**Background**

Makers of rack servers and storage cases cool them with a wall of 120 mm fans, or with one such fan on a radiator. They need a cooling fan that runs day and night and that a technician can change with a screwdriver.

**Goals**

- Carry 400 W out of a case while the air warms by no more than 12 K, against a case resistance of 30 Pa.
- Run without a break for five years, in any position, in clean, dry inlet air of up to 50 °C.
- Start by itself after a power cut, also while neighbouring fans blow air backward through it.
- Let the host set and read the speed.
- A technician's 30 N push on the hub must not bring turning parts against fixed ones.

**Constraints**

- Size: 120 x 120 x 38 mm, without the lead.
- Mounting from either face: four holes of 4.3 to 4.5 mm on a 105 mm square, for M4 bolts. The host supplies any finger guard.
- Connection: the standard four-pin fan header with 2.54 mm pitch. It gives 12 V and at most 1 A, sends the wanted speed as a 25 kHz pulse-width signal, and expects two speed pulses a turn.
- Mass: at most 300 g, so that a full fan wall doesn't load its sheet-metal carrier.
- Structural plastics, if any, to UL 94 V-0.
- Volume: 100,000 a year.
- Factory cost: at most 7 US dollars, complete with lead and plug.

Processes and suppliers are open.

## Design

**How much air, and how fast the blades must turn**

The worst case is hot, thin air. At 50 °C it weighs about 1.09 kg/m³, so 400 W at 12 K needs 400 / (1.09 × 1005 × 12) = 0.0304 m³/s, or about 30 l/s. A hub of 53 mm in a 115.4 mm duct leaves π(57.7² − 26.5²) = 8,250 mm², so the air moves at 3.7 m/s.

At 39 mm radius each blade drops 17.9 mm over an arc of 45 mm. At 4,000 rpm this section moves at 16.3 m/s, and its slope alone would advance the air at 6.5 m/s. The surplus becomes swirl and pressure: about 125 Pa in the ideal case, before losses. At 2,000 rpm the advance is just 3.2 m/s, slower than the air has to move, so no pressure is left for the case. I set the top speed at 4,000 rpm and let the host turn it down to 600.

**Five blades that leave a plain mould**

The blades are broad and their tips sweep forward. Each covers at most 69.2° of its 72° share, so none overlaps the next along the axis and a two-plate mould opens without slides. Six blades of this width would overlap, as they have only 60° each.

The tip gap is 1.0 mm at the throat and 1.2 mm near the inlet, because the duct is drafted. Stress is no issue: a free ring at tip speed would see ρv² = 1,530 × 23.8² = 0.9 MPa. The swept blades also bend at their roots, but even ten times this stress would stay far below the roughly 100 MPa at which the plastic breaks.

**A motor that fits inside the hub**

The rotor turns outside the stator. With the rotor inside, at the same air gap and with the same 14.3 mm of teeth and yoke round it, the hub would grow to about 70 mm and the air passage would shrink by 19%.

A four-pole ferrite ring, 46.9 x 41 x 13 mm, sits in a drawn steel cup, which closes the magnetic path. One Hall latch under it gives two cycles a turn, as the header expects. The stator is 40 mm across and 8 mm high, with four coils of 70 turns.

A three-phase motor would start from any position and know its direction, but it needs three half-bridges and a dearer controller. With the cost limit in mind I drew one phase, one H-bridge and one latch. The price is a dead point, so each pole face falls back by 1.1 mm and the air gap widens from about 0.5 to 1.6 mm. The rotor then parks to one side, about 14° by estimate.

The bridge limits winding current to 1 A. Four coils of 0.5 ohm then give 1² × 2 = 2 W of heat at 20 °C, and about 2.5 W with the copper at 85 °C. How warm they get in 50 °C air is to be tested. Seven vanes in the hub face push air through seven 5 mm vents in the cup and over the coils.

**Bearings for five years**

Five years are 43,800 hours. A sleeve bearing is cheaper, but at 50 °C and with a level shaft it depends on its oil for all that time. I choose two shielded 4 x 9 x 4 mm ball bearings, 17.5 mm apart between centres, in a turned brass tube.

A spring takes out the play. Its rate is 79,000 × 0.5⁴ / (8 × 4.8³ × 2.5) = 2.2 N/mm, and 2.2 mm of compression gives 4.9 N. The rotor weighs about 93 g by estimate, or 0.9 N, so the bearings stay loaded with the fan lying either way up. An E-clip behind the rear bearing closes the loop.

A push on the hub moves the rotor 0.3 mm, until its brass bush meets the shim on the front inner ring. The hub's rim starts 0.8 mm above the motor base and keeps 0.5 mm.

**A frame light enough for the fan wall**

Die-cast aluminium would be stiff and fireproof. But the frame makes up roughly 100 g of the fan, and the same walls in aluminium would weigh 2.7 / 1.53 times as much, which takes the fan to about 335 g. PBT with 30% glass, V-0 grade, keeps it at 260 g and comes out of the mould finished.

The duct, both flanges, the motor base and nine struts are one moulding. The struts stand behind the blades, where they take out swirl. With five blades and nine struts, no two blades cross struts at the same moment at any one radius.

The brass tube is a mould insert. Pressing it in afterwards would add another error to the tip gap. Two slides form the ribbed outside and draw along a diagonal. Pockets 3 mm deep lighten the 5 mm flanges at the corners.

**Getting the lead out of the airstream**

One strut is 4.4 mm wide and has a channel open to the rear. For most of its length the four 1.1 mm wires lie in it one above the other. Three pairs of ribs pinch them in gaps of 1.0 mm or less, and two hooks keep them in. The plug passes through a window in the motor base, so the lead can be soldered to the board beforehand. A post in the base goes through the board and turns the stator so that its wires meet the window.

**How the other pieces are made**

- Impeller: moulded in the same PBT.
- Laminations: stamped from 0.5 mm electrical steel and locked together in the die. The last sheet has holes where the others have pegs, so the packs come out apart.
- Cup: blanked, drawn, pierced and zinc plated.
- Tube and rotor bush: turned from brass bar.
- Shaft: stainless 420, hardened and centreless ground.
- Insulators: moulded, then wound over.
- Board: two-layer FR4 with parts on one side.
- Spring: coiled. Label: die-cut polyester film.

Bearings, magnet, clip, shim, terminal pins, wire, balancing putty and the lead with its plug are bought.

**Order of assembly**

1. Mould the frame round the tube.
2. Stake the bush into the cup, press in the shaft, fit the impeller and stake its seven studs. Press in the magnet, magnetise it and balance the rotor in two planes.
3. Put the lamination pack between its insulators, wind the coils, and fit the board with its lead.
4. Drop the plug through the window, press the stator on the tube and lay the wires in their strut.
5. Slip in the bearings, add shim, spring and rotor, and fit the clip from behind.
6. Stick the label over the tube's mouth and test the fan.

Balanced to G6.3, the rotor shakes with 0.093 × 0.0063 × 419 = 0.25 N, little against the preload.

**Check against the brief**

- 400 W at 12 K and 30 Pa: to be tested. I estimate 50 l/s in free air and 110 Pa at shut-off.
- Five years at up to 50 °C, in any position: to be tested. The preload holds in every position; grease life is the open point. The motor isn't sealed: the label closes the tube, but the window stays open.
- Start against backflow: missed at the worst. One latch can't tell direction, so the controller brakes, then drives forward. I estimate that it turns round from 2,500 rpm backward within 3 s, but from about 4,000 rpm it keeps trying until the pressure falls. This is the price of the cheap motor. Before release it must give way to a three-phase motor, which the model still lacks. Its teeth, its turns and a board with three half-bridges have to be worked out for this hub, and the start from 4,000 rpm backward, within the header's 1 A, has to be tested.
- Speed set and read by the host: to be tested, with the controller's program.
- 30 N push: 0.5 mm remains at the hub rim under a central push; an off-centre push is to be tested.
- Size: met, 120 x 120 x 38 mm.
- Mounting: met, 4.4 mm holes on a 105 mm square at both faces.
- Header: the plug fits; the current, about 0.75 A by estimate, is to be tested.
- Mass: met, 260 g against at most 300 g.
- V-0: not shown yet. Frame, impeller and insulators are of a V-0 grade of PBT, but the rating depends on thickness, so the grade's UL card must cover the edges of blades and vanes, which thin to about 0.5 mm.
- 100,000 a year: moulding, stamping and bar turning suit it, but the cycle times, with those of winding and balancing, have yet to be worked out.
- Cost: not costed. The one-piece frame and the die-locked stack serve it; the three-phase drive adds to it, so the sum has to be done against the 7 dollars.

design.py (build123d, millimetres) builds the pieces and their assembly, and ends with product, the parts list, where each made piece names the folder of its shop programs. Its other words: bodies: what moves as one, the first standing still; joins: how the copies of a body hold; joints: a tree, each at 0 in the pose drawn; springs: their two ends; cables: drawn only; order: each copy with the way it comes from, and how far; show: about six seconds of the product at work; set: formed after fitting; in_place: wound, tied or threaded where it sits; yearly: how many are made in a year; spec: the ratings, loads, sizes and flows of such a product; tools: tool points with their payload.

FILE: design.py
"""120 x 120 x 38 mm server fan: 12 V, single-phase brushless, two ball bearings. The inlet faces up."""
from math import cos, radians, sin, tan

from build123d import *


# Frame; both flanges mate as "fan 120": four holes of 4.4 on a square of 105
SIZE, DEPTH, CORNER_R, FLANGE = 120, 38, 7, 5
HOLE_PITCH, HOLE_D, BOSS_D = 105, 4.4, 8.4
BORE_R, DUCT_R, LIP_R = 57.7, 59.5, 4
THROAT_Z, OUTLET_R, OUTLET_FLAT = 11.3, 62.3, 58.7
DRAFT_ANGLE = 0.6
DRAFT, SLIDE_DRAFT = tan(radians(DRAFT_ANGLE)), tan(radians(0.8))
RIB_LEVELS, RIB_T, RIB_END = (12, 19, 26), 1.4, 39.3
RELIEF_R, RELIEF_TIP, LONE_RELIEF_TIP = 4.5, (38, 38), (52, -47.7)
WEB_AT, CORNER_WEB = 51.3, [(61, 51.5), (61, 53.1), (43, 35.5), (43, 33.1)]
LONE_WEB = [(61, -52.3), (61, -50.8), (50.2, -44.7), (44, -44.3), (41, -41.3), (36, -45.3), (49.8, -46)]
WEBS = [CORNER_WEB, [(y, x) for x, y in CORNER_WEB], LONE_WEB]  # repeated at the opposite corners
RIM, POCKET_R, POCKET_DEPTH = 2, 63.3, 3
BRACE_T, BRACE_L, BRACE_ANGLE = 1.3, 14, 10
NOTCH_X, NOTCH_Y, NOTCH_W, NOTCH_L, SLIT_W = -56.4, -34, 3.1, 6.4, 2
ARROW = [(-2.4, -0.9), (0, -0.9), (0, -1.6), (2.4, 0), (0, 1.6), (0, 0.9), (-2.4, 0.9)]
ARROW_H, ARROW_PLACES = 0.3, [((-19, 22.5), 0), ((-18, 15.5), -90)]
STRUTS = 9  # 40 degrees apart
STRUT_LINE = [(24, -114), (40, -123), (66, -148)]  # radius, angle
STRUT_W, STRUT_EDGE, STRUT_Z, STRUT_NOSE = 2.8, 1.4, 7.6, 1.2  # no blends at the duct wall
STRUT_BLEND = [(0.035, 1.7), (0.048, 0.8), (0.06, 0.3), (0.08, -0.1)]  # share of the strut's length, and how much it swells into the base there
BASE_R, BASE_H, BASE_WALL = 26.5, 10.5, 2
LEAD_STRUT_W, CHANNEL_W, CHANNEL_DEPTH, REAR_SLIT_W = 4.4, 2.4, 7, 1
WINDOW_R, WINDOW = 21, (8, 12)  # the plug passes through it
PINCH_W, PINCH_R, PINCH_PLACES = 1, 0.7, (0.1, 0.22, 0.52)  # ribs that grip the four wires, one above the other
HOOK_L, HOOK_T, HOOK_GAP, HOOK_PLACES = 3, 1.2, 0.9, ((0.43, 1), (0.61, -1))  # hooks close the channel, one from each side
WELL_D, SEAT_D, SEAT_TOP = 26, 18.5, 7  # the well leaves room for the E-clip's applicator
KEY_D, KEY_R, KEY_ANGLE, KEY_TOP = 3, 14, -45, 13.5  # a post that turns the stator's lead to the window
GATES, GATE_D, GATE_DIMPLE_D, GATE_DIMPLE_H = 3, 1.2, 4, 0.4  # the gates break off in dimples below the mounting face
LABEL_D, LABEL_T, LABEL_RECESS = 32, 0.1, 0.3

# Impeller
HUB_R, HUB_Z, HUB_TOP, SHOULDER_R, HUB_WALL = 26.5, 11.3, 36, 6.6, 2
EYE_R, SEAM_R, SEAM_DEPTH = 17, 19.3, 0.3
DISC_R, DISC_WALL = 10, 1.5
BLADES, VANES, EDGE_T = 5, 7, 0.7
# radius, leading edge angle and height, trailing edge angle and height, camber, thickness; the thick rows blend into the hub
BLADE = [(25.5, 49, 26.2, -19, 12.2, 1.6, 6.8),
         (26.5, 47.8, 26.8, -19.8, 12.3, 1.6, 4.6),
         (27.7, 46.3, 27.3, -20.8, 12.5, 1.6, 3.1),
         (30, 43.6, 28.3, -22.6, 12.9, 1.6, 2.4),
         (34, 41.1, 29.9, -24.6, 13.5, 1.6, 2.3),
         (39, 40.5, 31.7, -25.6, 13.8, 1.6, 2.2),
         (45, 42.3, 33.4, -24.8, 13.4, 1.6, 2),
         (51, 45.9, 34.7, -22.1, 12.1, 1.6, 1.8),
         (56.7, 50.8, 35.5, -18.4, 10.2, 1.6, 1.6)]
VANE = [(9.3, 11.5, 35.2, -35, 30.6, 0.6, 1.6),
        (13.5, 6.5, 35.2, -39, 30.6, 0.6, 1.1),
        (17.7, 13, 35.2, -34, 30.6, 0.6, 1.6)]
SKIRT_T, HUB_PLAY = 2, 0.3
CRUSH_RIBS, CRUSH_W, CRUSH = 10, 0.8, 0.045  # ribs that centre the hub on the cup
BALANCE_R, BALANCE_H, PUTTY_ARC = 25.3, 5, 12  # pockets for balance putty between those ribs
STUD_D, STUD_R, STUD_HEAD_D, STUD_HEAD_H = 1.8, 18, 3.2, 0.9

# Rotor and bearings
CUP_D, CUP_T, CUP_H, CUP_CORNER, CUP_TOP = 48.8, 1, 17, 4, 29.5
VENT_D, VENT_R, CUP_HOLE_D, STUD_HOLE_D = 5, 13, 9, 2
MAGNET_D, MAGNET_BORE, MAGNET_H = 46.9, 41, 13  # 0.1 tight in the cup, which centres it
BUSH_D, BUSH_HEAD_D, BUSH_HEAD_H, BUSH_BORE, BUSH_CHAMFER = 7.5, 11, 4, 3.97, 0.2
BUSH_NECK_D, BUSH_LIP_D, BUSH_LIP_H, SPRING_ROOM_D = 8.96, 10.2, 0.6, 5.6  # staking swells the neck to fill the cup's hole
SHIM_D, SHIM_T, END_FLOAT = 7, 0.5, 0.3  # pushed in by END_FLOAT, the bush meets the shim
BEARING_BORE, BEARING_D, BEARING_W = 4, 9, 4  # ball bearing 684ZZ
INNER_RING_D, BALL_PITCH_R, BALL_R = 5.6, 3.25, 0.8
TUBE_Z, TUBE_L, TUBE_D, TUBE_NECK_D = 3, 21.5, 13.5, 11.4
TUBE_BORE, BEARING_SEAT_D, TUBE_CHAMFER = 8, 9.01, 0.2  # the seats are 9 H7, a slip fit
UNDERCUT_D, UNDERCUT_W = 9.3, 0.8  # clears the bearing's edge at each shoulder
LAND_D, LAND_L, LAND_LEAD = 11.53, 3, 0.5  # the stack is pressed on here, clear of the bearing seats
SHAFT_D, SHAFT_Z, SHAFT_CHAMFER = 3.99, 1.2, 0.3
GROOVE_D, GROOVE_W, CLIP_D, CLIP_T = 3.2, 0.65, 7, 0.6  # E-clip DIN 6799
SPRING_D, SPRING_WIRE, SPRING_COILS, SPRING_FREE, SPRING_L = 5.3, 0.5, 2.5, 5.7, 3.5  # 5 N of preload

# Stator, board and lead
POLES, SHEETS, SHEET_T, STACK_Z, STATOR_R, GAP_TAPER = 4, 16, 0.5, 15, 20, 1.1  # the taper parks the rotor 14 degrees past dead centre
STACK_BORE, YOKE_R, SHOE_R, TOOTH_W, SLOT_MOUTH, SLOT_CORNER = 11.5, 9, 17.3, 5, 2.2, 1.3
DIMPLE_D, DIMPLE_SEAT_D, DIMPLE_H, DIMPLE_R = 1.5, 1.48, 0.25, 9  # half-sheared pegs lock each sheet into the next
INSULATOR_R, LINER_T, LINER_L, LINER_PLAY = 17.8, 0.9, 3.8, 0.1
COLLAR_BORE, COLLAR_T, GUARD_H, GUARD_W = 13.7, 1.2, 2.5, 12
COIL_FROM, COIL_L, COIL_T = 10, 5.2, 2.2  # 70 turns of 0.35 wire on each tooth
POST_D, POST_R, PIN_ANGLES, PEG_ANGLES = 3, 17.2, (0, 90), (180, 270)  # two pins and two pegs: the board fits one way only
PIN_W, PIN_L, PIN_SEAT_D, PIN_HOLE_D = 0.8, 6.8, 1.05, 1.4  # only the square pin's corners bite into its round seat
PEG_D, PEG_HOLE_D, PEG_HEAD_D, PEG_HEAD_H = 1.6, 1.8, 2.8, 0.8
HALL_ANGLE = 37  # 8 degrees before the slot between two poles, so that the current turns in time
BOARD_D, BOARD_BORE, BOARD_T, BOARD_TOP, KEY_HOLE_D = 46, 14, 1.2, 9.5, 3.2
WIRE_D, WIRE_HOLE_D, WIRE_PAD_R, WIRE_PAD_ANGLES = 1.1, 0.8, 20, (-124, -117, -110, -103)
PLUG, PLUG_PITCH, PLUG_AT = (12.8, 10.7, 4.8), 2.54, (20, 69, 0)  # four-pin PWM fan plug: ground, 12 V, tachometer, PWM

HALF, HOLE_AT = SIZE / 2, HOLE_PITCH / 2
TUBE_TOP = TUBE_Z + TUBE_L
FOOT_L = STACK_Z - TUBE_Z
STACK_H = SHEETS * SHEET_T
STACK_TOP = STACK_Z + STACK_H
GROOVE_TOP = TUBE_Z - SHAFT_Z
SPRING_Z = TUBE_TOP + SHIM_T
BUSH_Z = SPRING_Z + END_FLOAT
BUSH_NECK_Z = CUP_TOP - CUP_T - BUSH_Z
BUSH_L = CUP_TOP + BUSH_HEAD_H - BUSH_Z
SHAFT_L = BUSH_Z + BUSH_L - SHAFT_Z
PIN_Z = STACK_Z - LINER_T - PIN_L
UP = (Align.CENTER, Align.CENTER, Align.MIN)


def polar(r, angle, z=0):
    return Vector(r * cos(radians(angle)), r * sin(radians(angle)), z)


STRUT_PATH = Edge.make_three_point_arc(*(polar(*p) for p in STRUT_LINE))
GATE_PLACES = PolarLocations(WINDOW_R, GATES, STRUT_LINE[0][1] + 180)
STRUT_PLANE = Plane(STRUT_PATH @ 0, x_dir=Vector(0, 0, 1).cross(STRUT_PATH % 0), z_dir=STRUT_PATH % 0)


def beside_strut(u, side):
    return STRUT_PATH @ u + Vector(0, 0, 1).cross(STRUT_PATH % u) * side


def on_strut(u, side, z):
    return Plane(beside_strut(u, side) + (0, 0, z), x_dir=STRUT_PATH % u, z_dir=(0, 0, 1))


def frame_body():
    """The outside of the frame: flanges, ribs, duct wall, webs and arrows, all drafted along the diagonal x = y."""
    with BuildSketch() as reliefs:  # the ribs keep clear of the screws
        Polygon(RELIEF_TIP, (HALF + 1, WEB_AT + 1), (HALF + 1, HALF + 1), (WEB_AT + 1, HALF + 1), align=None)
        fillet(reliefs.vertices().sort_by_distance(RELIEF_TIP)[0], RELIEF_R)
        Polygon((RIB_END - 1, -HALF - 1), (HALF + 1, -HALF - 1), (HALF + 1, -HOLE_AT), LONE_RELIEF_TIP, align=None)
        fillet(reliefs.vertices().sort_by_distance(LONE_RELIEF_TIP)[0], RELIEF_R)
    with BuildPart() as arrows:  # sense of rotation and of flow
        with BuildSketch(Plane((0, 0, 0), x_dir=(-1, 1, 0), z_dir=(1, 1, 0))):
            for place, angle in ARROW_PLACES:
                with Locations(place):
                    Polygon(*ARROW, rotation=angle, align=None)
        extrude(amount=HALF)
        Cylinder(DUCT_R + ARROW_H, DEPTH, align=UP, mode=Mode.INTERSECT)
    with BuildSketch() as sides, PolarLocations(0, 2):  # left and right, from web to web
        Polygon((0, 0), *LONE_WEB[4:0:-1], *CORNER_WEB[::3], align=None)
    with BuildPart() as body:  # flanges and ribs thin toward the edges
        for plane, mode in ((Plane.XZ, Mode.INTERSECT), (Plane.YZ, Mode.SUBTRACT)):
            with BuildPart():
                with BuildSketch(plane):
                    for z, t in ((0, 2 * FLANGE), *[(z, RIB_T) for z in RIB_LEVELS], (DEPTH, 2 * FLANGE)):
                        root = t / 2 + HALF * SLIDE_DRAFT
                        Polygon((-HALF, z - t / 2), (0, z - root), (HALF, z - t / 2), (HALF, z + t / 2), (0, z + root), (-HALF, z + t / 2), align=None)
                extrude(amount=HALF, both=True)
                extrude(sides.sketch, amount=2 * DEPTH, both=True, mode=mode)
        with BuildSketch(Plane.XY.offset(FLANGE + 2)), PolarLocations(0, 2):
            add(reliefs.sketch)
        extrude(amount=DEPTH - 2 * (FLANGE + 2), mode=Mode.SUBTRACT)
        with BuildSketch(Plane.XZ):
            front = DEPTH - FLANGE
            Polygon((0, 1), (OUTLET_R + 1.5, 1), (DUCT_R, THROAT_Z), (DUCT_R, front - 1), (DUCT_R + 3, front + 1), (0, front + 1), align=None)
        revolve(axis=Axis.Z)
        for web in WEBS:
            with BuildSketch(), PolarLocations(0, 2):
                Polygon(*web, align=None)
            extrude(amount=DEPTH, dir=(0, 0, 1))
        add(arrows.part)
        with BuildSketch():
            RectangleRounded(SIZE, SIZE, CORNER_R)
        extrude(amount=DEPTH, mode=Mode.INTERSECT)
    return body.part


def strut(width, edge):
    """A curved guide vane with a round nose, blended into the base. At the duct wall it rises to the throat, so that it leaves the mould."""
    rise = THROAT_Z + 1
    with BuildPart() as vane:
        with BuildSketch(STRUT_PLANE):
            top = edge / 2 + (width - edge) / 2 * rise / STRUT_Z
            Polygon((-edge / 2, 0), (edge / 2, 0), (top, rise), (-top, rise), align=None)
        sweep(path=STRUT_PATH)
        with Locations((0, 0, STRUT_Z)):
            Cone(BORE_R - 0.5, BORE_R + 0.1, rise - STRUT_Z, align=UP, mode=Mode.SUBTRACT)
        with BuildSketch(STRUT_PLANE):
            with BuildLine():
                nose = ThreePointArc((-width / 2, STRUT_Z), (0, STRUT_Z + STRUT_NOSE), (width / 2, STRUT_Z))
                Line(nose @ 1, nose @ 0)
            make_face()
        sweep(path=STRUT_PATH)
        for u, swell in STRUT_BLEND:
            with BuildSketch(Plane(STRUT_PATH @ u, x_dir=Vector(0, 0, 1).cross(STRUT_PATH @ u), z_dir=STRUT_PATH @ u)):
                with BuildLine():
                    nose = ThreePointArc((-width / 2 - swell, STRUT_Z), (0, STRUT_Z + STRUT_NOSE + swell), (width / 2 + swell, STRUT_Z))
                    Polyline(nose @ 1, (edge / 2 + swell, 0), (-edge / 2 - swell, 0), nose @ 0)
                make_face()
        loft()
    return vane.part


def air_way():
    """The room inside the duct, round the struts and the motor base."""
    lip_z = DEPTH - LIP_R
    lip_r = BORE_R + (lip_z - THROAT_Z) * DRAFT
    with BuildPart() as air:
        with BuildSketch(Plane.XZ):
            with BuildLine():
                Polyline((lip_r + LIP_R, DEPTH), (0, DEPTH), (0, SEAT_TOP), (SEAT_D / 2, SEAT_TOP), (SEAT_D / 2, TUBE_Z + BASE_WALL),
                         (WELL_D / 2 + BASE_WALL - 0.1, TUBE_Z + BASE_WALL), (WELL_D / 2 + BASE_WALL, BASE_WALL), (BASE_R - BASE_WALL, BASE_WALL),
                         (BASE_R - BASE_WALL + 0.2, BASE_H), (BASE_R, BASE_H), (BASE_R, STRUT_Z), (BASE_R - 0.2, 0),
                         (OUTLET_R, 0), (BORE_R, THROAT_Z), (lip_r, lip_z))
                RadiusArc((lip_r, lip_z), (lip_r + LIP_R, DEPTH), LIP_R + 0.1)
            make_face()
        revolve(axis=Axis.Z)
        for z, flat in ((0, OUTLET_FLAT), (THROAT_Z, BORE_R + 0.1), (DEPTH, lip_r + 0.2)):  # lip and cone are flat at the four sides
            with BuildSketch(Plane.XY.offset(z)):
                Rectangle(2 * flat, 2 * flat)
        loft(ruled=True, mode=Mode.INTERSECT)
    with BuildPart() as struts:
        with PolarLocations(0, STRUTS - 1, 360 / STRUTS, 360 - 360 / STRUTS):
            add(strut(STRUT_W, STRUT_EDGE))
        add(strut(LEAD_STRUT_W, LEAD_STRUT_W - 0.3))
        Cylinder(BASE_R - 1, DEPTH, align=UP, mode=Mode.SUBTRACT)
    return air.part - struts.part


def hook_windows():
    """The openings in the strut's nose through which the mould forms the hooks."""
    with BuildPart() as windows:
        with BuildSketch(*[on_strut(u, 0, HOOK_T) for u, side in HOOK_PLACES]):
            Rectangle(HOOK_L, CHANNEL_W + 0.1)
        extrude(amount=STRUT_Z + STRUT_NOSE, taper=-DRAFT_ANGLE)
    return windows.part


def lead_channel():
    with BuildPart() as channel:  # open to the rear, from the motor base to the corner pocket
        for depth, end in ((POCKET_DEPTH, 1), (CHANNEL_DEPTH, 0.72)):
            with BuildSketch(STRUT_PLANE):
                Trapezoid(CHANNEL_W, depth, 89, align=(Align.CENTER, Align.MIN))
            sweep(path=STRUT_PATH.trim(0, end))
        with Locations([beside_strut(u, side * (PINCH_W / 2 + PINCH_R)) for u in PINCH_PLACES for side in (1, -1)]):
            Cone(PINCH_R, PINCH_R + STRUT_Z * DRAFT, STRUT_Z, align=UP, mode=Mode.SUBTRACT)
        with Locations([on_strut(u, side * HOOK_GAP, 0).location for u, side in HOOK_PLACES]):
            Box(HOOK_L, CHANNEL_W, HOOK_T, align=UP, mode=Mode.SUBTRACT)
    return channel.part


def make_frame():
    with BuildSketch() as pockets:
        RectangleRounded(SIZE - 2 * RIM, SIZE - 2 * RIM, CORNER_R - RIM)
        Circle(POCKET_R, mode=Mode.SUBTRACT)
        fillet([v for v in pockets.vertices() if Vector(v).length < POCKET_R + 0.1 and min(abs(v.X), abs(v.Y)) > 1], 1)
        with PolarLocations(HOLE_AT * 2 ** 0.5, 4, 45):
            Circle(BOSS_D / 2, mode=Mode.SUBTRACT)
            for side in (1, -1):
                with Locations(Rot(Z=-side * BRACE_ANGLE) * Pos(-BRACE_L / 2, side * (BOSS_D - BRACE_T) / 2)):
                    Rectangle(BRACE_L, BRACE_T, mode=Mode.SUBTRACT)
    with BuildPart() as frame:
        add(frame_body())
        add(air_way(), mode=Mode.SUBTRACT)
        for z, depth in ((0, POCKET_DEPTH), (DEPTH, -POCKET_DEPTH)):  # the rear pockets are like the front ones
            with BuildSketch(Plane.XY.offset(z)):
                add(pockets.sketch)
            extrude(amount=depth, taper=1, mode=Mode.SUBTRACT)
        for z, slit in ((0, REAR_SLIT_W), (DEPTH - FLANGE - 0.2, SLIT_W)):  # screw holes, and the notch that guides the lead out
            with BuildSketch(Plane.XY.offset(z)) as openings:
                with Locations((NOTCH_X, NOTCH_Y)):
                    Rectangle(NOTCH_W, NOTCH_L)
                    Rectangle(HALF + NOTCH_X, slit, align=(Align.MAX, Align.CENTER))
                with Locations((-HALF, NOTCH_Y)):
                    Rectangle(NOTCH_W, NOTCH_L, align=(Align.MAX, Align.CENTER))
                fillet(openings.vertices(), 0.5)
                with GridLocations(HOLE_PITCH, HOLE_PITCH, 2, 2):
                    Circle(HOLE_D / 2)
            extrude(amount=FLANGE + 0.2, mode=Mode.SUBTRACT)
        add([lead_channel(), hook_windows()], mode=Mode.SUBTRACT)
        with BuildSketch():
            with PolarLocations(WINDOW_R, 1, STRUT_LINE[0][1]):
                RectangleRounded(*WINDOW, 1)
            Circle(BASE_R - BASE_WALL, mode=Mode.INTERSECT)
        extrude(amount=BASE_WALL, mode=Mode.SUBTRACT)
        with Locations(polar(KEY_R, KEY_ANGLE, BASE_WALL)):
            Cone(KEY_D / 2 + 0.07, KEY_D / 2 - 0.07, KEY_TOP - BASE_WALL, align=UP)
        chamfer(frame.edges(Select.LAST).filter_by(GeomType.CIRCLE).sort_by(Axis.Z)[-1], 0.6)
        with Locations(*GATE_PLACES):
            add(ring(GATE_DIMPLE_D, GATE_D, GATE_DIMPLE_H), mode=Mode.SUBTRACT)
        Cylinder(LABEL_D / 2 + 0.3, LABEL_RECESS, align=UP, mode=Mode.SUBTRACT)
        Cylinder(WELL_D / 2, TUBE_Z, align=UP, mode=Mode.SUBTRACT)
        Cylinder(TUBE_D / 2, SEAT_TOP, align=UP, mode=Mode.SUBTRACT)
    return frame.part


def chord(row, side=0, over=0):
    """Points of a blade section from nose to tail: its camber line, or its upper (1) or lower (-1) face; over: degrees past each end."""
    r, nose, nose_z, tail, tail_z, camber, thick = row
    points = []
    for u in (0, 0.04, 0.12, 0.25, 0.4, 0.55, 0.7, 0.85, 1):
        t = EDGE_T + (thick - EDGE_T) * 3.5 * u ** 0.75 * (1 - u)
        z = nose_z + (tail_z - nose_z) * u + 4 * camber * u * (1 - u) + side * t / 2
        points.append(polar(r, nose + over + (tail - nose - 2 * over) * u, z))
    return points


def wrapped_loft(sections):
    """A solid through sections that are wrapped round the axis, each given by its upper and its lower points."""
    upper, lower = (Face.make_surface_from_array_of_points(grid, max_deg=5) for grid in zip(*sections))
    rims = [Face.make_surface_from_curves(a, b) for a, b in zip(upper.edges(), lower.edges())]
    return Solid(Shell([upper, lower, *rims])).fix()


def blade(rows):
    return wrapped_loft([(chord(row, 1), chord(row, -1)) for row in rows])


def hub_pad():
    """Under each blade the hub's wall is drafted the other way, which leaves a fine step below the leading edge."""
    line = chord(BLADE[1])
    spot = lambda p, r, z: Vector(p.X, p.Y).normalized() * r + (0, 0, z)
    return wrapped_loft([([spot(p, r + (p.Z - HUB_Z) * DRAFT, p.Z) for p in line], [spot(p, r, HUB_Z - 1) for p in line]) for r in (HUB_R - 1.2, HUB_R + 0.05)])


def stud(d, grip, head_d, head_h, staked):
    """A stud along z that passes through grip and is heat staked to a head."""
    with BuildPart() as part:
        Cylinder(d / 2, grip if staked else grip + head_h * (head_d / d) ** 2, align=UP)
        if staked:
            with Locations((0, 0, grip)):
                Cylinder(head_d / 2, head_h, align=UP)
    return part.part

def make_impeller(staked=True):
    top_r = HUB_R - (HUB_TOP - HUB_Z) * DRAFT
    with BuildPart() as impeller:
        with BuildSketch(Plane.XZ) as hub:
            Polygon((EYE_R, HUB_Z), (HUB_R, HUB_Z), (top_r, HUB_TOP), (EYE_R, HUB_TOP), align=None)
            fillet(hub.vertices().group_by(Axis.Y)[-1].sort_by(Axis.X)[-1], SHOULDER_R)
            with BuildSketch(mode=Mode.SUBTRACT) as room:
                Polygon((0, HUB_Z), (HUB_R - HUB_WALL + HUB_PLAY, HUB_Z), (top_r - HUB_WALL + HUB_PLAY, HUB_TOP - HUB_WALL), (EYE_R + SKIRT_T + 0.1, HUB_TOP - HUB_WALL),
                        (EYE_R + SKIRT_T, CUP_TOP), (0, CUP_TOP), align=None)
                fillet(room.vertices().group_by(Axis.Y)[-1].sort_by(Axis.X)[-1], SHOULDER_R - HUB_WALL)
            Polygon((0, HUB_TOP - HUB_WALL), (DISC_R - DISC_WALL - 0.1, HUB_TOP - HUB_WALL), (DISC_R - DISC_WALL, CUP_TOP), (DISC_R, CUP_TOP), (DISC_R, HUB_TOP), (0, HUB_TOP), align=None)
            with Locations((0, HUB_TOP)):
                Rectangle(2 * SEAM_R, 2 * SEAM_DEPTH, mode=Mode.SUBTRACT)
            fillet(hub.vertices().filter_by_position(Axis.X, DISC_R, DISC_R).sort_by(Axis.Y)[-1], 0.3)
        revolve(axis=Axis.Z)
        for feature, count in ((blade(BLADE), BLADES), (hub_pad(), BLADES), (blade(VANE), VANES)):
            with PolarLocations(0, count):
                add(feature)
        Cylinder(HUB_R + 0.2, HUB_Z, align=UP, mode=Mode.SUBTRACT)
        with Locations((0, 0, HUB_Z)):
            Cone(BALANCE_R + BALANCE_H * DRAFT, BALANCE_R, BALANCE_H, align=UP, mode=Mode.SUBTRACT)
        crest = CUP_D / 2 - CRUSH + (CUP_TOP - CUP_CORNER - HUB_Z) * DRAFT  # tightest just below the cup's corner
        with BuildSketch(Plane.XY.offset(HUB_Z)), PolarLocations(crest, CRUSH_RIBS, 180 / CRUSH_RIBS):
            Polygon((0, -CRUSH_W / 2), (1.1, -CRUSH_W), (1.1, CRUSH_W), (0, CRUSH_W / 2), align=None)
        extrude(amount=CUP_TOP + 1.5 - HUB_Z, taper=-DRAFT_ANGLE)
        with Locations((0, 0, CUP_TOP)), PolarLocations(STUD_R, VANES):  # studs, staked over the cup
            add(stud(STUD_D, CUP_T, STUD_HEAD_D, STUD_HEAD_H, staked), rotation=(180, 0, 0))
    return impeller.part


def make_balance_putty():
    with BuildPart() as putty:
        with BuildSketch(Plane.XZ), Locations((CUP_D / 2, 0)):
            Rectangle(BALANCE_R - CUP_D / 2, BALANCE_H / 2, align=(Align.MIN, Align.MAX))
        revolve(axis=Axis.Z, revolution_arc=PUTTY_ARC)
    return putty.part


def make_shaft():
    with BuildPart() as shaft:
        Cylinder(SHAFT_D / 2, SHAFT_L, align=UP)
        chamfer(shaft.edges().filter_by(GeomType.CIRCLE), SHAFT_CHAMFER)
        with BuildSketch(Plane.XY.offset(GROOVE_TOP)):
            Circle(SHAFT_D)
            Circle(GROOVE_D / 2, mode=Mode.SUBTRACT)
        extrude(amount=-GROOVE_W, mode=Mode.SUBTRACT)
    return shaft.part


def lip_stock():
    """How far the bush's neck stands out of the cup before it is staked to a lip."""
    return round(BUSH_LIP_H * (BUSH_LIP_D ** 2 - BUSH_D ** 2) / (BUSH_NECK_D ** 2 - BUSH_D ** 2), 1)


def make_rotor_bush(staked=True):
    """Joins the shaft to the cup and houses the preload spring. Its lower end is the rotor's stop toward the frame."""
    neck_d, lip_d, lip_h = (CUP_HOLE_D, BUSH_LIP_D, BUSH_LIP_H) if staked else (BUSH_NECK_D, BUSH_NECK_D, lip_stock())
    with BuildPart() as bush:
        for d, start, end in ((BUSH_D, 0, BUSH_L), (lip_d, BUSH_NECK_Z - lip_h, BUSH_NECK_Z), (neck_d, BUSH_NECK_Z, BUSH_L), (BUSH_HEAD_D, BUSH_L - BUSH_HEAD_H, BUSH_L)):
            with Locations((0, 0, start)):
                Cylinder(d / 2, end - start, align=UP)
        chamfer(bush.edges().group_by(Axis.Z)[0], BUSH_CHAMFER)
        Cylinder(BUSH_BORE / 2, BUSH_L, align=UP, mode=Mode.SUBTRACT)
        Cylinder(SPRING_ROOM_D / 2, SPRING_L - END_FLOAT, align=UP, mode=Mode.SUBTRACT)
    return bush.part


def make_bearing_tube():
    with BuildPart() as tube:
        with BuildSketch(Plane.XZ):  # its foot is knurled
            Polygon((TUBE_BORE / 2, 0), (TUBE_D / 2, 0), (TUBE_D / 2, FOOT_L), (LAND_D / 2, FOOT_L), (LAND_D / 2, FOOT_L + LAND_L),
                    (TUBE_NECK_D / 2, FOOT_L + LAND_L + LAND_LEAD), (TUBE_NECK_D / 2, TUBE_L), (TUBE_BORE / 2, TUBE_L), align=None)
        revolve(axis=Axis.Z)
        with Locations((0, 0, 0), (0, 0, TUBE_L - BEARING_W)):
            Cylinder(BEARING_SEAT_D / 2, BEARING_W, align=UP, mode=Mode.SUBTRACT)
        with Locations((0, 0, BEARING_W - UNDERCUT_W), (0, 0, TUBE_L - BEARING_W)):
            Cylinder(UNDERCUT_D / 2, UNDERCUT_W, align=UP, mode=Mode.SUBTRACT)
        ends = tube.edges().filter_by(GeomType.CIRCLE).group_by(Axis.Z)
        chamfer([*ends[-1], ends[0].sort_by(SortBy.RADIUS)[0]], TUBE_CHAMFER)
    return tube.part


def make_rotor_cup():
    with BuildPart() as cup:
        with Locations((0, 0, -CUP_H)):
            Cylinder(CUP_D / 2, CUP_H, align=UP)
        fillet(cup.edges().group_by(Axis.Z)[-1], CUP_CORNER)
        offset(amount=-CUP_T, openings=cup.faces().sort_by(Axis.Z)[0])
        Hole(CUP_HOLE_D / 2)
        with PolarLocations(VENT_R, VANES, 180 / VANES):  # one vent under each vane
            Hole(VENT_D / 2)
        with PolarLocations(STUD_R, VANES):
            Hole(STUD_HOLE_D / 2)
    return cup.part


def ring(outside, bore, height):
    with BuildPart() as part:
        Cylinder(outside / 2, height, align=UP)
        Cylinder(bore / 2, height, align=UP, mode=Mode.SUBTRACT)
    return part.part


def make_magnet_ring():
    return ring(MAGNET_D, MAGNET_BORE, MAGNET_H)


def make_preload_spring():
    return ring(SPRING_D, SPRING_D - 2 * SPRING_WIRE, SPRING_L)


def make_shim():
    return ring(SHIM_D, BEARING_BORE + 0.05, SHIM_T)


def make_outer_ring():
    with BuildPart() as outer:
        add(ring(BEARING_D, INNER_RING_D + 0.1, BEARING_W))
        with Locations((0, 0, 0), (0, 0, BEARING_W)):  # the shields lie back from the faces
            Cylinder(BEARING_D / 2 - 0.7, 0.6, mode=Mode.SUBTRACT)
        with Locations((0, 0, BEARING_W / 2)):  # the row of balls
            Torus(BALL_PITCH_R, BALL_R)
    return outer.part


def make_inner_ring():
    with BuildPart() as inner:
        add(ring(INNER_RING_D, BEARING_BORE, BEARING_W))
        with Locations((0, 0, BEARING_W / 2)):
            Torus(BALL_PITCH_R, BALL_R + 0.01, mode=Mode.SUBTRACT)
    return inner.part


def make_clip():
    with BuildPart() as clip:
        with BuildSketch():
            Circle(CLIP_D / 2)
            Circle(GROOVE_D / 2, mode=Mode.SUBTRACT)
            Rectangle(CLIP_D, 0.85 * GROOVE_D, align=(Align.MIN, Align.CENTER), mode=Mode.SUBTRACT)
        extrude(amount=CLIP_T)
    return clip.part


def slots(inset):
    """The winding slots, narrowed by inset all round."""
    with BuildSketch() as sketch:
        Circle(SHOE_R - inset)
        Circle(YOKE_R + inset, mode=Mode.SUBTRACT)
        with PolarLocations(0, POLES // 2, angular_range=180):
            Rectangle(2 * STATOR_R, TOOTH_W + 2 * inset, mode=Mode.SUBTRACT)
        fillet(sketch.vertices(), SLOT_CORNER - inset)
    return sketch.sketch


def make_lamination(end=False):
    """The end sheet has holes in place of pegs: it takes the pegs below it, and gives the next pack no hold."""
    with BuildPart() as sheet:
        with BuildSketch() as face:
            with BuildLine():  # each shoe falls back toward one end, so that the rotor parks off dead centre
                for a in range(0, 360, 360 // POLES):
                    ThreePointArc(polar(STATOR_R - GAP_TAPER, a - 45), polar(STATOR_R - GAP_TAPER / 2, a), polar(STATOR_R, a + 45))
                    Line(polar(STATOR_R, a + 45), polar(STATOR_R - GAP_TAPER, a + 45))
            make_face()
            add(slots(0), mode=Mode.SUBTRACT)
            with PolarLocations(SHOE_R + 1, POLES, 45):
                Rectangle(6, SLOT_MOUTH, mode=Mode.SUBTRACT)
            fillet([v for v in face.vertices() if abs(abs(v.X) - abs(v.Y)) < SLOT_MOUTH], 0.4)
            Circle(STACK_BORE / 2, mode=Mode.SUBTRACT)
        extrude(amount=SHEET_T)
        with PolarLocations(DIMPLE_R, POLES):
            if end:
                Hole(DIMPLE_SEAT_D / 2)
            else:
                Cylinder(DIMPLE_D / 2, SHEET_T + DIMPLE_H, align=UP)
                Cylinder(DIMPLE_SEAT_D / 2, DIMPLE_H, align=UP, mode=Mode.SUBTRACT)
    return sheet.part


def make_insulator(lower=False, staked=True):
    """Covers one end of the stack and lines its slots. The lower one carries the pins and the board."""
    bore, guard, to_board = COLLAR_BORE / 2, SHOE_R - LINER_PLAY - LINER_T, STACK_Z - BOARD_TOP
    with BuildPart() as insulator:
        with BuildSketch():
            Circle(INSULATOR_R)
            Circle(bore, mode=Mode.SUBTRACT)
        extrude(amount=LINER_T)
        extrude(slots(LINER_PLAY), amount=-LINER_L, taper=DRAFT_ANGLE)
        extrude(slots(LINER_PLAY + LINER_T), amount=-LINER_L, taper=-DRAFT_ANGLE, mode=Mode.SUBTRACT)
        extrude(slots(LINER_PLAY + LINER_T), amount=LINER_T, mode=Mode.SUBTRACT)
        with BuildSketch(Plane.XY.offset(LINER_T)), PolarLocations(SHOE_R, POLES, 45):
            Rectangle(4, SLOT_MOUTH + 1)
        extrude(amount=-LINER_T - LINER_L, taper=-DRAFT_ANGLE, mode=Mode.SUBTRACT)
        with BuildSketch(Plane.XY.offset(LINER_T)):
            with PolarLocations(SHOE_R, POLES):
                Rectangle(6, GUARD_W)
            Circle(INSULATOR_R, mode=Mode.INTERSECT)
            Circle(guard, mode=Mode.SUBTRACT)
        extrude(amount=GUARD_H, taper=DRAFT_ANGLE)
        with BuildSketch(Plane.XY.offset(LINER_T)):
            Circle(bore + COLLAR_T)
            Circle(bore, mode=Mode.SUBTRACT)
        extrude(amount=to_board - LINER_T if lower else GUARD_H, taper=DRAFT_ANGLE)
        if lower:
            for angles, height in ((PIN_ANGLES, LINER_T + GUARD_H), (PEG_ANGLES, to_board)):
                with BuildSketch(), Locations([polar(POST_R, a) for a in angles]):
                    Circle(POST_D / 2)
                extrude(amount=height, taper=DRAFT_ANGLE)
            with Locations([polar(POST_R, a, LINER_T) for a in PIN_ANGLES]):
                Cylinder(PIN_SEAT_D / 2, GUARD_H, align=UP, mode=Mode.SUBTRACT)
            with Locations([polar(POST_R, a, to_board) for a in PEG_ANGLES]):
                add(stud(PEG_D, BOARD_T, PEG_HEAD_D, PEG_HEAD_H, staked))
    return insulator.part


def make_coil():
    w, h = TOOTH_W + 2 * (LINER_PLAY + LINER_T), STACK_H + 2 * LINER_T
    with BuildPart() as coil:
        with BuildSketch(Plane.YZ.offset(COIL_FROM)):
            RectangleRounded(w + 2 * COIL_T, h + 2 * COIL_T, COIL_T)
            Rectangle(w, h, mode=Mode.SUBTRACT)
        extrude(amount=COIL_L)
    return coil.part


def make_terminal_pin():
    with BuildPart() as pin:
        Box(PIN_W, PIN_W, PIN_L, align=UP)
        chamfer(pin.edges().filter_by(Plane.XY), PIN_W / 4)
    return pin.part


def make_driver_board():
    with BuildPart() as board:
        add(ring(BOARD_D, BOARD_BORE, BOARD_T))
        for d, r, angles in ((PIN_HOLE_D, POST_R, PIN_ANGLES), (PEG_HOLE_D, POST_R, PEG_ANGLES), (KEY_HOLE_D, KEY_R, [KEY_ANGLE]), (WIRE_HOLE_D, WIRE_PAD_R, WIRE_PAD_ANGLES)):
            with Locations([polar(r, a) for a in angles]):
                Hole(d / 2)
    return board.part


def make_label():
    with BuildPart() as label:
        Cylinder(LABEL_D / 2, LABEL_T, align=UP)
    return label.part


def make_plug():
    length, width, height = PLUG
    with BuildPart() as plug:
        Box(length, width, height, align=(Align.MIN, Align.CENTER, Align.MIN))
        with Locations([(length, y * PLUG_PITCH, height) for y in (-1.7, 0.7)]):  # key ribs
            Box(length / 2, 0.8, 1, align=(Align.MAX, Align.CENTER, Align.MIN))
        with Locations((length, 0, height / 2)), GridLocations(0, PLUG_PITCH, 1, 4):
            Box(length, 1, 1, mode=Mode.SUBTRACT)
    return plug.part


if __name__ == "__main__":
    lamination, coil, pin = make_lamination(), make_coil(), make_terminal_pin()
    outer_ring, inner_ring = make_outer_ring(), make_inner_ring()
    bearing_places = [Location((0, 0, z)) for z in (TUBE_Z, TUBE_TOP - BEARING_W)]
    assembly = Compound(children=[
        Location() * make_frame(),  # Frame-1
        Location((0, 0, TUBE_Z)) * make_bearing_tube(),  # Bearing tube-1
        *[place * outer_ring for place in bearing_places],  # Bearing outer ring
        *[place * inner_ring for place in bearing_places],  # Bearing inner ring
        *[Location((0, 0, STACK_Z + k * SHEET_T)) * lamination for k in range(SHEETS - 1)],  # Lamination
        Location((0, 0, STACK_TOP - SHEET_T)) * make_lamination(end=True),  # End lamination-1
        Location((0, 0, STACK_TOP)) * make_insulator(),  # Upper insulator-1
        Location((0, 0, STACK_Z), (0, 180, 90)) * make_insulator(lower=True),  # Lower insulator-1
        *[Location((0, 0, STACK_Z + STACK_H / 2), k * 360 / POLES) * coil for k in range(POLES)],  # Coil
        *[Location(polar(POST_R, a, PIN_Z)) * pin for a in PIN_ANGLES],  # Terminal pin
        Location((0, 0, BOARD_TOP - BOARD_T)) * make_driver_board(),  # Driver board-1
        Location() * make_impeller(),  # Impeller-1
        Location((0, 0, SHAFT_Z)) * make_shaft(),  # Shaft-1
        Location((0, 0, BUSH_Z)) * make_rotor_bush(),  # Rotor bush-1
        Location((0, 0, CUP_TOP)) * make_rotor_cup(),  # Rotor cup-1
        Location((0, 0, CUP_TOP - CUP_H)) * make_magnet_ring(),  # Magnet ring-1
        Location((0, 0, HUB_Z + BALANCE_H), -PUTTY_ARC / 2) * make_balance_putty(),  # Balance putty-1
        Location((0, 0, SPRING_Z)) * make_preload_spring(),  # Preload spring-1
        Location((0, 0, TUBE_TOP)) * make_shim(),  # Shim-1
        Location((0, 0, TUBE_Z - CLIP_T)) * make_clip(),  # E-clip-1
        Location((0, 0, LABEL_RECESS - LABEL_T)) * make_label(),  # Label-1
        Location(PLUG_AT) * make_plug(),  # Plug-1
    ])


def lead(k):
    """One of the four wires: from its pad through the base, along the strut, through the notch and round the frame to the plug."""
    side, level = (k % 2 - 0.5) * WIRE_D, (k // 2 + 0.7) * WIRE_D
    in_file = [(STRUT_PATH @ u + (0, 0, HOOK_T + (k + 0.6) * WIRE_D), STRUT_PATH % u) for u in (0, 0.2, 0.4, 0.63)]
    in_pairs = [(beside_strut(u, side) + (0, 0, level), STRUT_PATH % u) for u in (0.73, 0.92)]
    x, y, fan = NOTCH_X + (k // 2 - 0.5) * WIRE_D, NOTCH_Y - side, (k - 1.5) * WIRE_D
    points = [(polar(WIRE_PAD_R, WIRE_PAD_ANGLES[k], BOARD_TOP - BOARD_T), (0, 0, -1)), *in_file, *in_pairs,
              ((x, y, FLANGE - 1), (0, 0, 1)), ((-HALF, y, FLANGE + 1 + level), (-1, 0, 0)),
              ((-HALF - 5 - fan, y + 12, WIRE_D / 2), (0, 1, 0)), ((-HALF - 5 - fan, HALF - 8, WIRE_D / 2), (0, 1, 0)),
              ((-HALF + 12, PLUG_AT[1] + fan, WIRE_D / 2), (1, 0, 0)), ((PLUG_AT[0] - 15, PLUG_AT[1] + fan, WIRE_D / 2), (1, 0, 0)),
              (Vector(PLUG_AT) + (0, (k - 1.5) * PLUG_PITCH, PLUG[2] / 2), (1, 0, 0))]
    return {"d": WIRE_D, "finish": "black plastic", "through": [["frame", list(p), list(d)] for p, d in points]}


def coil_wire(start, end):
    return {"d": 0.35, "finish": "copper", "through": [["frame", list(p), list((end - start).normalized())] for p in (start, end)]}


def coil_end(k, side, z):
    return Vector(COIL_FROM + 0.5, side * (TOOTH_W / 2 + COIL_T), z).rotate(Axis.Z, k * 360 / POLES)


SHEET_NAMES = [f"Lamination-{k + 1}" for k in range(SHEETS - 1)] + ["End lamination-1"]
COIL_NAMES = [f"Coil-{k + 1}" for k in range(POLES)]
PBT = {"material": "PBT-GF30 V0", "finish": "black plastic"}
ABOVE, BELOW = {"from": [0, 0, 1], "travel": 45}, {"from": [0, 0, -1], "travel": 45}
product = {
    "name": "120 x 120 x 38 server fan 12 V 9 W 106 CFM 110 Pa",
    "yearly": 100000,
    "pieces": {
        "Frame": {"folder": "frame", **PBT},
        "Impeller": {"folder": "impeller", "set": True, **PBT},
        "Bearing tube": {"folder": "bearing_tube", "material": "brass C360", "finish": "brass"},
        "Shaft": {"folder": "shaft", "material": "stainless steel 420", "finish": "stainless steel"},
        "Rotor bush": {"folder": "rotor_bush", "material": "brass C260", "finish": "brass", "set": True},
        "Rotor cup": {"folder": "rotor_cup", "material": "steel DC01", "finish": "blackened steel"},  # zinc plated with a black passivation
        "Lamination": {"folder": "lamination", "material": "electrical steel M400-50A", "finish": "steel"},
        "End lamination": {"folder": "end_lamination", "material": "electrical steel M400-50A", "finish": "steel"},  # from the same strip and die
        "Upper insulator": {"folder": "upper_insulator", **PBT},
        "Lower insulator": {"folder": "lower_insulator", "set": True, **PBT},
        "Driver board": {"folder": "driver_board", "material": "FR4", "finish": "green plastic"},
        "Preload spring": {"folder": "preload_spring", "material": "spring steel", "finish": "steel"},
        "Label": {"folder": "label", "material": "PET", "finish": "black plastic"},
        "Coil": {"bought": "enamelled copper wire 0.35 mm, 70 turns, 0.5 ohm", "material": "copper", "finish": "copper", "grams": 2.3},
        "Terminal pin": {"bought": "square terminal pin 0.8 x 6.8, tinned brass", "material": "brass", "finish": "tin", "grams": 0.04},
        "Magnet ring": {"bought": "rubber-bonded ferrite ring magnet 46.9 x 41 x 13, four poles", "material": "ferrite", "finish": "dark grey plastic", "grams": 19},
        "Balance putty": {"bought": "epoxy balancing putty", "material": "epoxy", "finish": "blue plastic", "grams": 0.03},  # its place and amount differ from rotor to rotor
        "Shim": {"bought": "shim washer 4 x 7 x 0.5", "material": "steel", "finish": "steel"},
        "Bearing outer ring": {"bought": "BEARING 684"},
        "Bearing inner ring": {"bought": "BEARING 684"},
        "E-clip": {"bought": "DIN6799 3.2"},
        "Plug": {"bought": "4-pin PWM fan plug, 2.54 mm pitch, on its lead", "material": "PA6", "finish": "black plastic", "grams": 1},
    },
    "bodies": {"frame": ["Frame-1"],
               "rotor": ["Impeller-1", "Shaft-1", "Rotor bush-1", "Rotor cup-1", "Magnet ring-1", "Balance putty-1", "Preload spring-1", "Shim-1", "E-clip-1",
                         "Bearing inner ring-1", "Bearing inner ring-2"]},
    "joins": [["Frame-1", "Bearing tube-1", "overmould"], ["Rotor bush-1", "Rotor cup-1", "stake"], ["Shaft-1", "Rotor bush-1", "press"],
              ["Impeller-1", "Rotor cup-1", "stake"], ["Balance putty-1", "Impeller-1", "glue"],
              ["Magnet ring-1", "Rotor cup-1", "press"],  # with a film of glue
              *[[a, b, "press"] for a, b in zip(SHEET_NAMES, SHEET_NAMES[1:])],
              *[[name, "Bearing tube-1", "press"] for name in SHEET_NAMES[:round(LAND_L / SHEET_T)]],
              *[[name, f"{end} insulator-1", "tie"] for name in COIL_NAMES for end in ("Upper", "Lower")],
              *[[f"Terminal pin-{k}", other, how] for k in (1, 2) for other, how in (("Lower insulator-1", "press"), ("Driver board-1", "solder"))],
              ["Lower insulator-1", "Driver board-1", "stake"], ["E-clip-1", "Shaft-1", "snap"], ["Label-1", "Frame-1", "glue"]],
    "joints": [{"name": "spin", "type": "hinge", "on": "frame", "moves": "rotor", "at": [0, 0, TUBE_Z], "axis": [0, 0, 1]}],
    "springs": [{"copy": "Preload spring-1", "from": ["rotor", [0, 0, SPRING_Z]], "to": ["rotor", [0, 0, SPRING_Z + SPRING_L]]}],
    "cables": [*map(lead, range(4)),
               coil_wire(polar(POST_R, PIN_ANGLES[1], BOARD_TOP + 1), coil_end(1, -1, STACK_Z - 2)),  # the coils lie in series, in alternate senses, wound to drive the rotor counterclockwise
               *[coil_wire(coil_end(k, 1, STACK_TOP + 2), coil_end(k + 1, -1, STACK_TOP + 2)) for k in range(1, POLES)],
               coil_wire(coil_end(0, 1, STACK_Z - 2), polar(POST_R, PIN_ANGLES[0], BOARD_TOP + 1))],  # each end is wrapped round its pin and dip soldered

    "order": [
        {"group": "stack", "steps": [{"put": [name], **ABOVE} for name in SHEET_NAMES]},  # the die locks the sheets into one pack, which parts from the next at its end sheet
        {"group": "stator", "steps": [
            {"put": ["Lower insulator-1"]}, {"put": ["Terminal pin-1", "Terminal pin-2"], **BELOW}, {"put": ["@stack"], **ABOVE}, {"put": ["Upper insulator-1"], **ABOVE},
            {"put": COIL_NAMES, "in_place": "wound"}, {"put": ["Driver board-1"], **BELOW}]},  # the lead is soldered to the board before it is fitted
        {"group": "rotor", "steps": [
            {"put": ["Rotor cup-1"]}, {"put": ["Rotor bush-1"], **ABOVE},
            {"put": ["Shaft-1"], **BELOW},  # the ram stops on the bush's end, which sets the end float
            {"put": ["Impeller-1"], **ABOVE},
            {"put": ["Magnet ring-1"], **BELOW},  # pressed flush with the cup's rim, where it meets the cup's corner
            {"put": ["Balance putty-1"], **BELOW}]},  # the rotor is spun and balanced to G6.3 in two planes: the hub's pockets and the magnet's front face
        {"put": ["Bearing tube-1"]}, {"put": ["Frame-1"], **BELOW},  # moulded round the tube, not slid over it
        {"put": ["@stator"], **ABOVE}, {"put": ["Plug-1"], **ABOVE},  # the plug drops through the base's window ahead of the stator
        {"put": ["Bearing outer ring-1", "Bearing inner ring-1"], **BELOW}, {"put": ["Bearing outer ring-2", "Bearing inner ring-2"], **ABOVE},
        *[{"put": [name], **ABOVE} for name in ("Shim-1", "Preload spring-1", "@rotor")],
        {"put": ["E-clip-1"], "path": [[-4.8, 0, 0], [0, 0, -10]]}, {"put": ["Label-1"], **BELOW}],
    "show": [{"move": {"spin": 2160}, "seconds": 6, "steady": True}],
    "spec": {"size": [SIZE, SIZE, DEPTH],  # without lead and plug
             "grams": 260, "volts": 12, "watts": 9, "mates": [["Frame-1", "fan 120"], ["Plug-1", "4-pin PWM fan header"]],
             "swap": {"pull": [0, 0, 1], "grip": "Frame-1", "tools": True},
             "air": {"in": [0, 0, 1], "watts": 400, "rise": 12}},
}
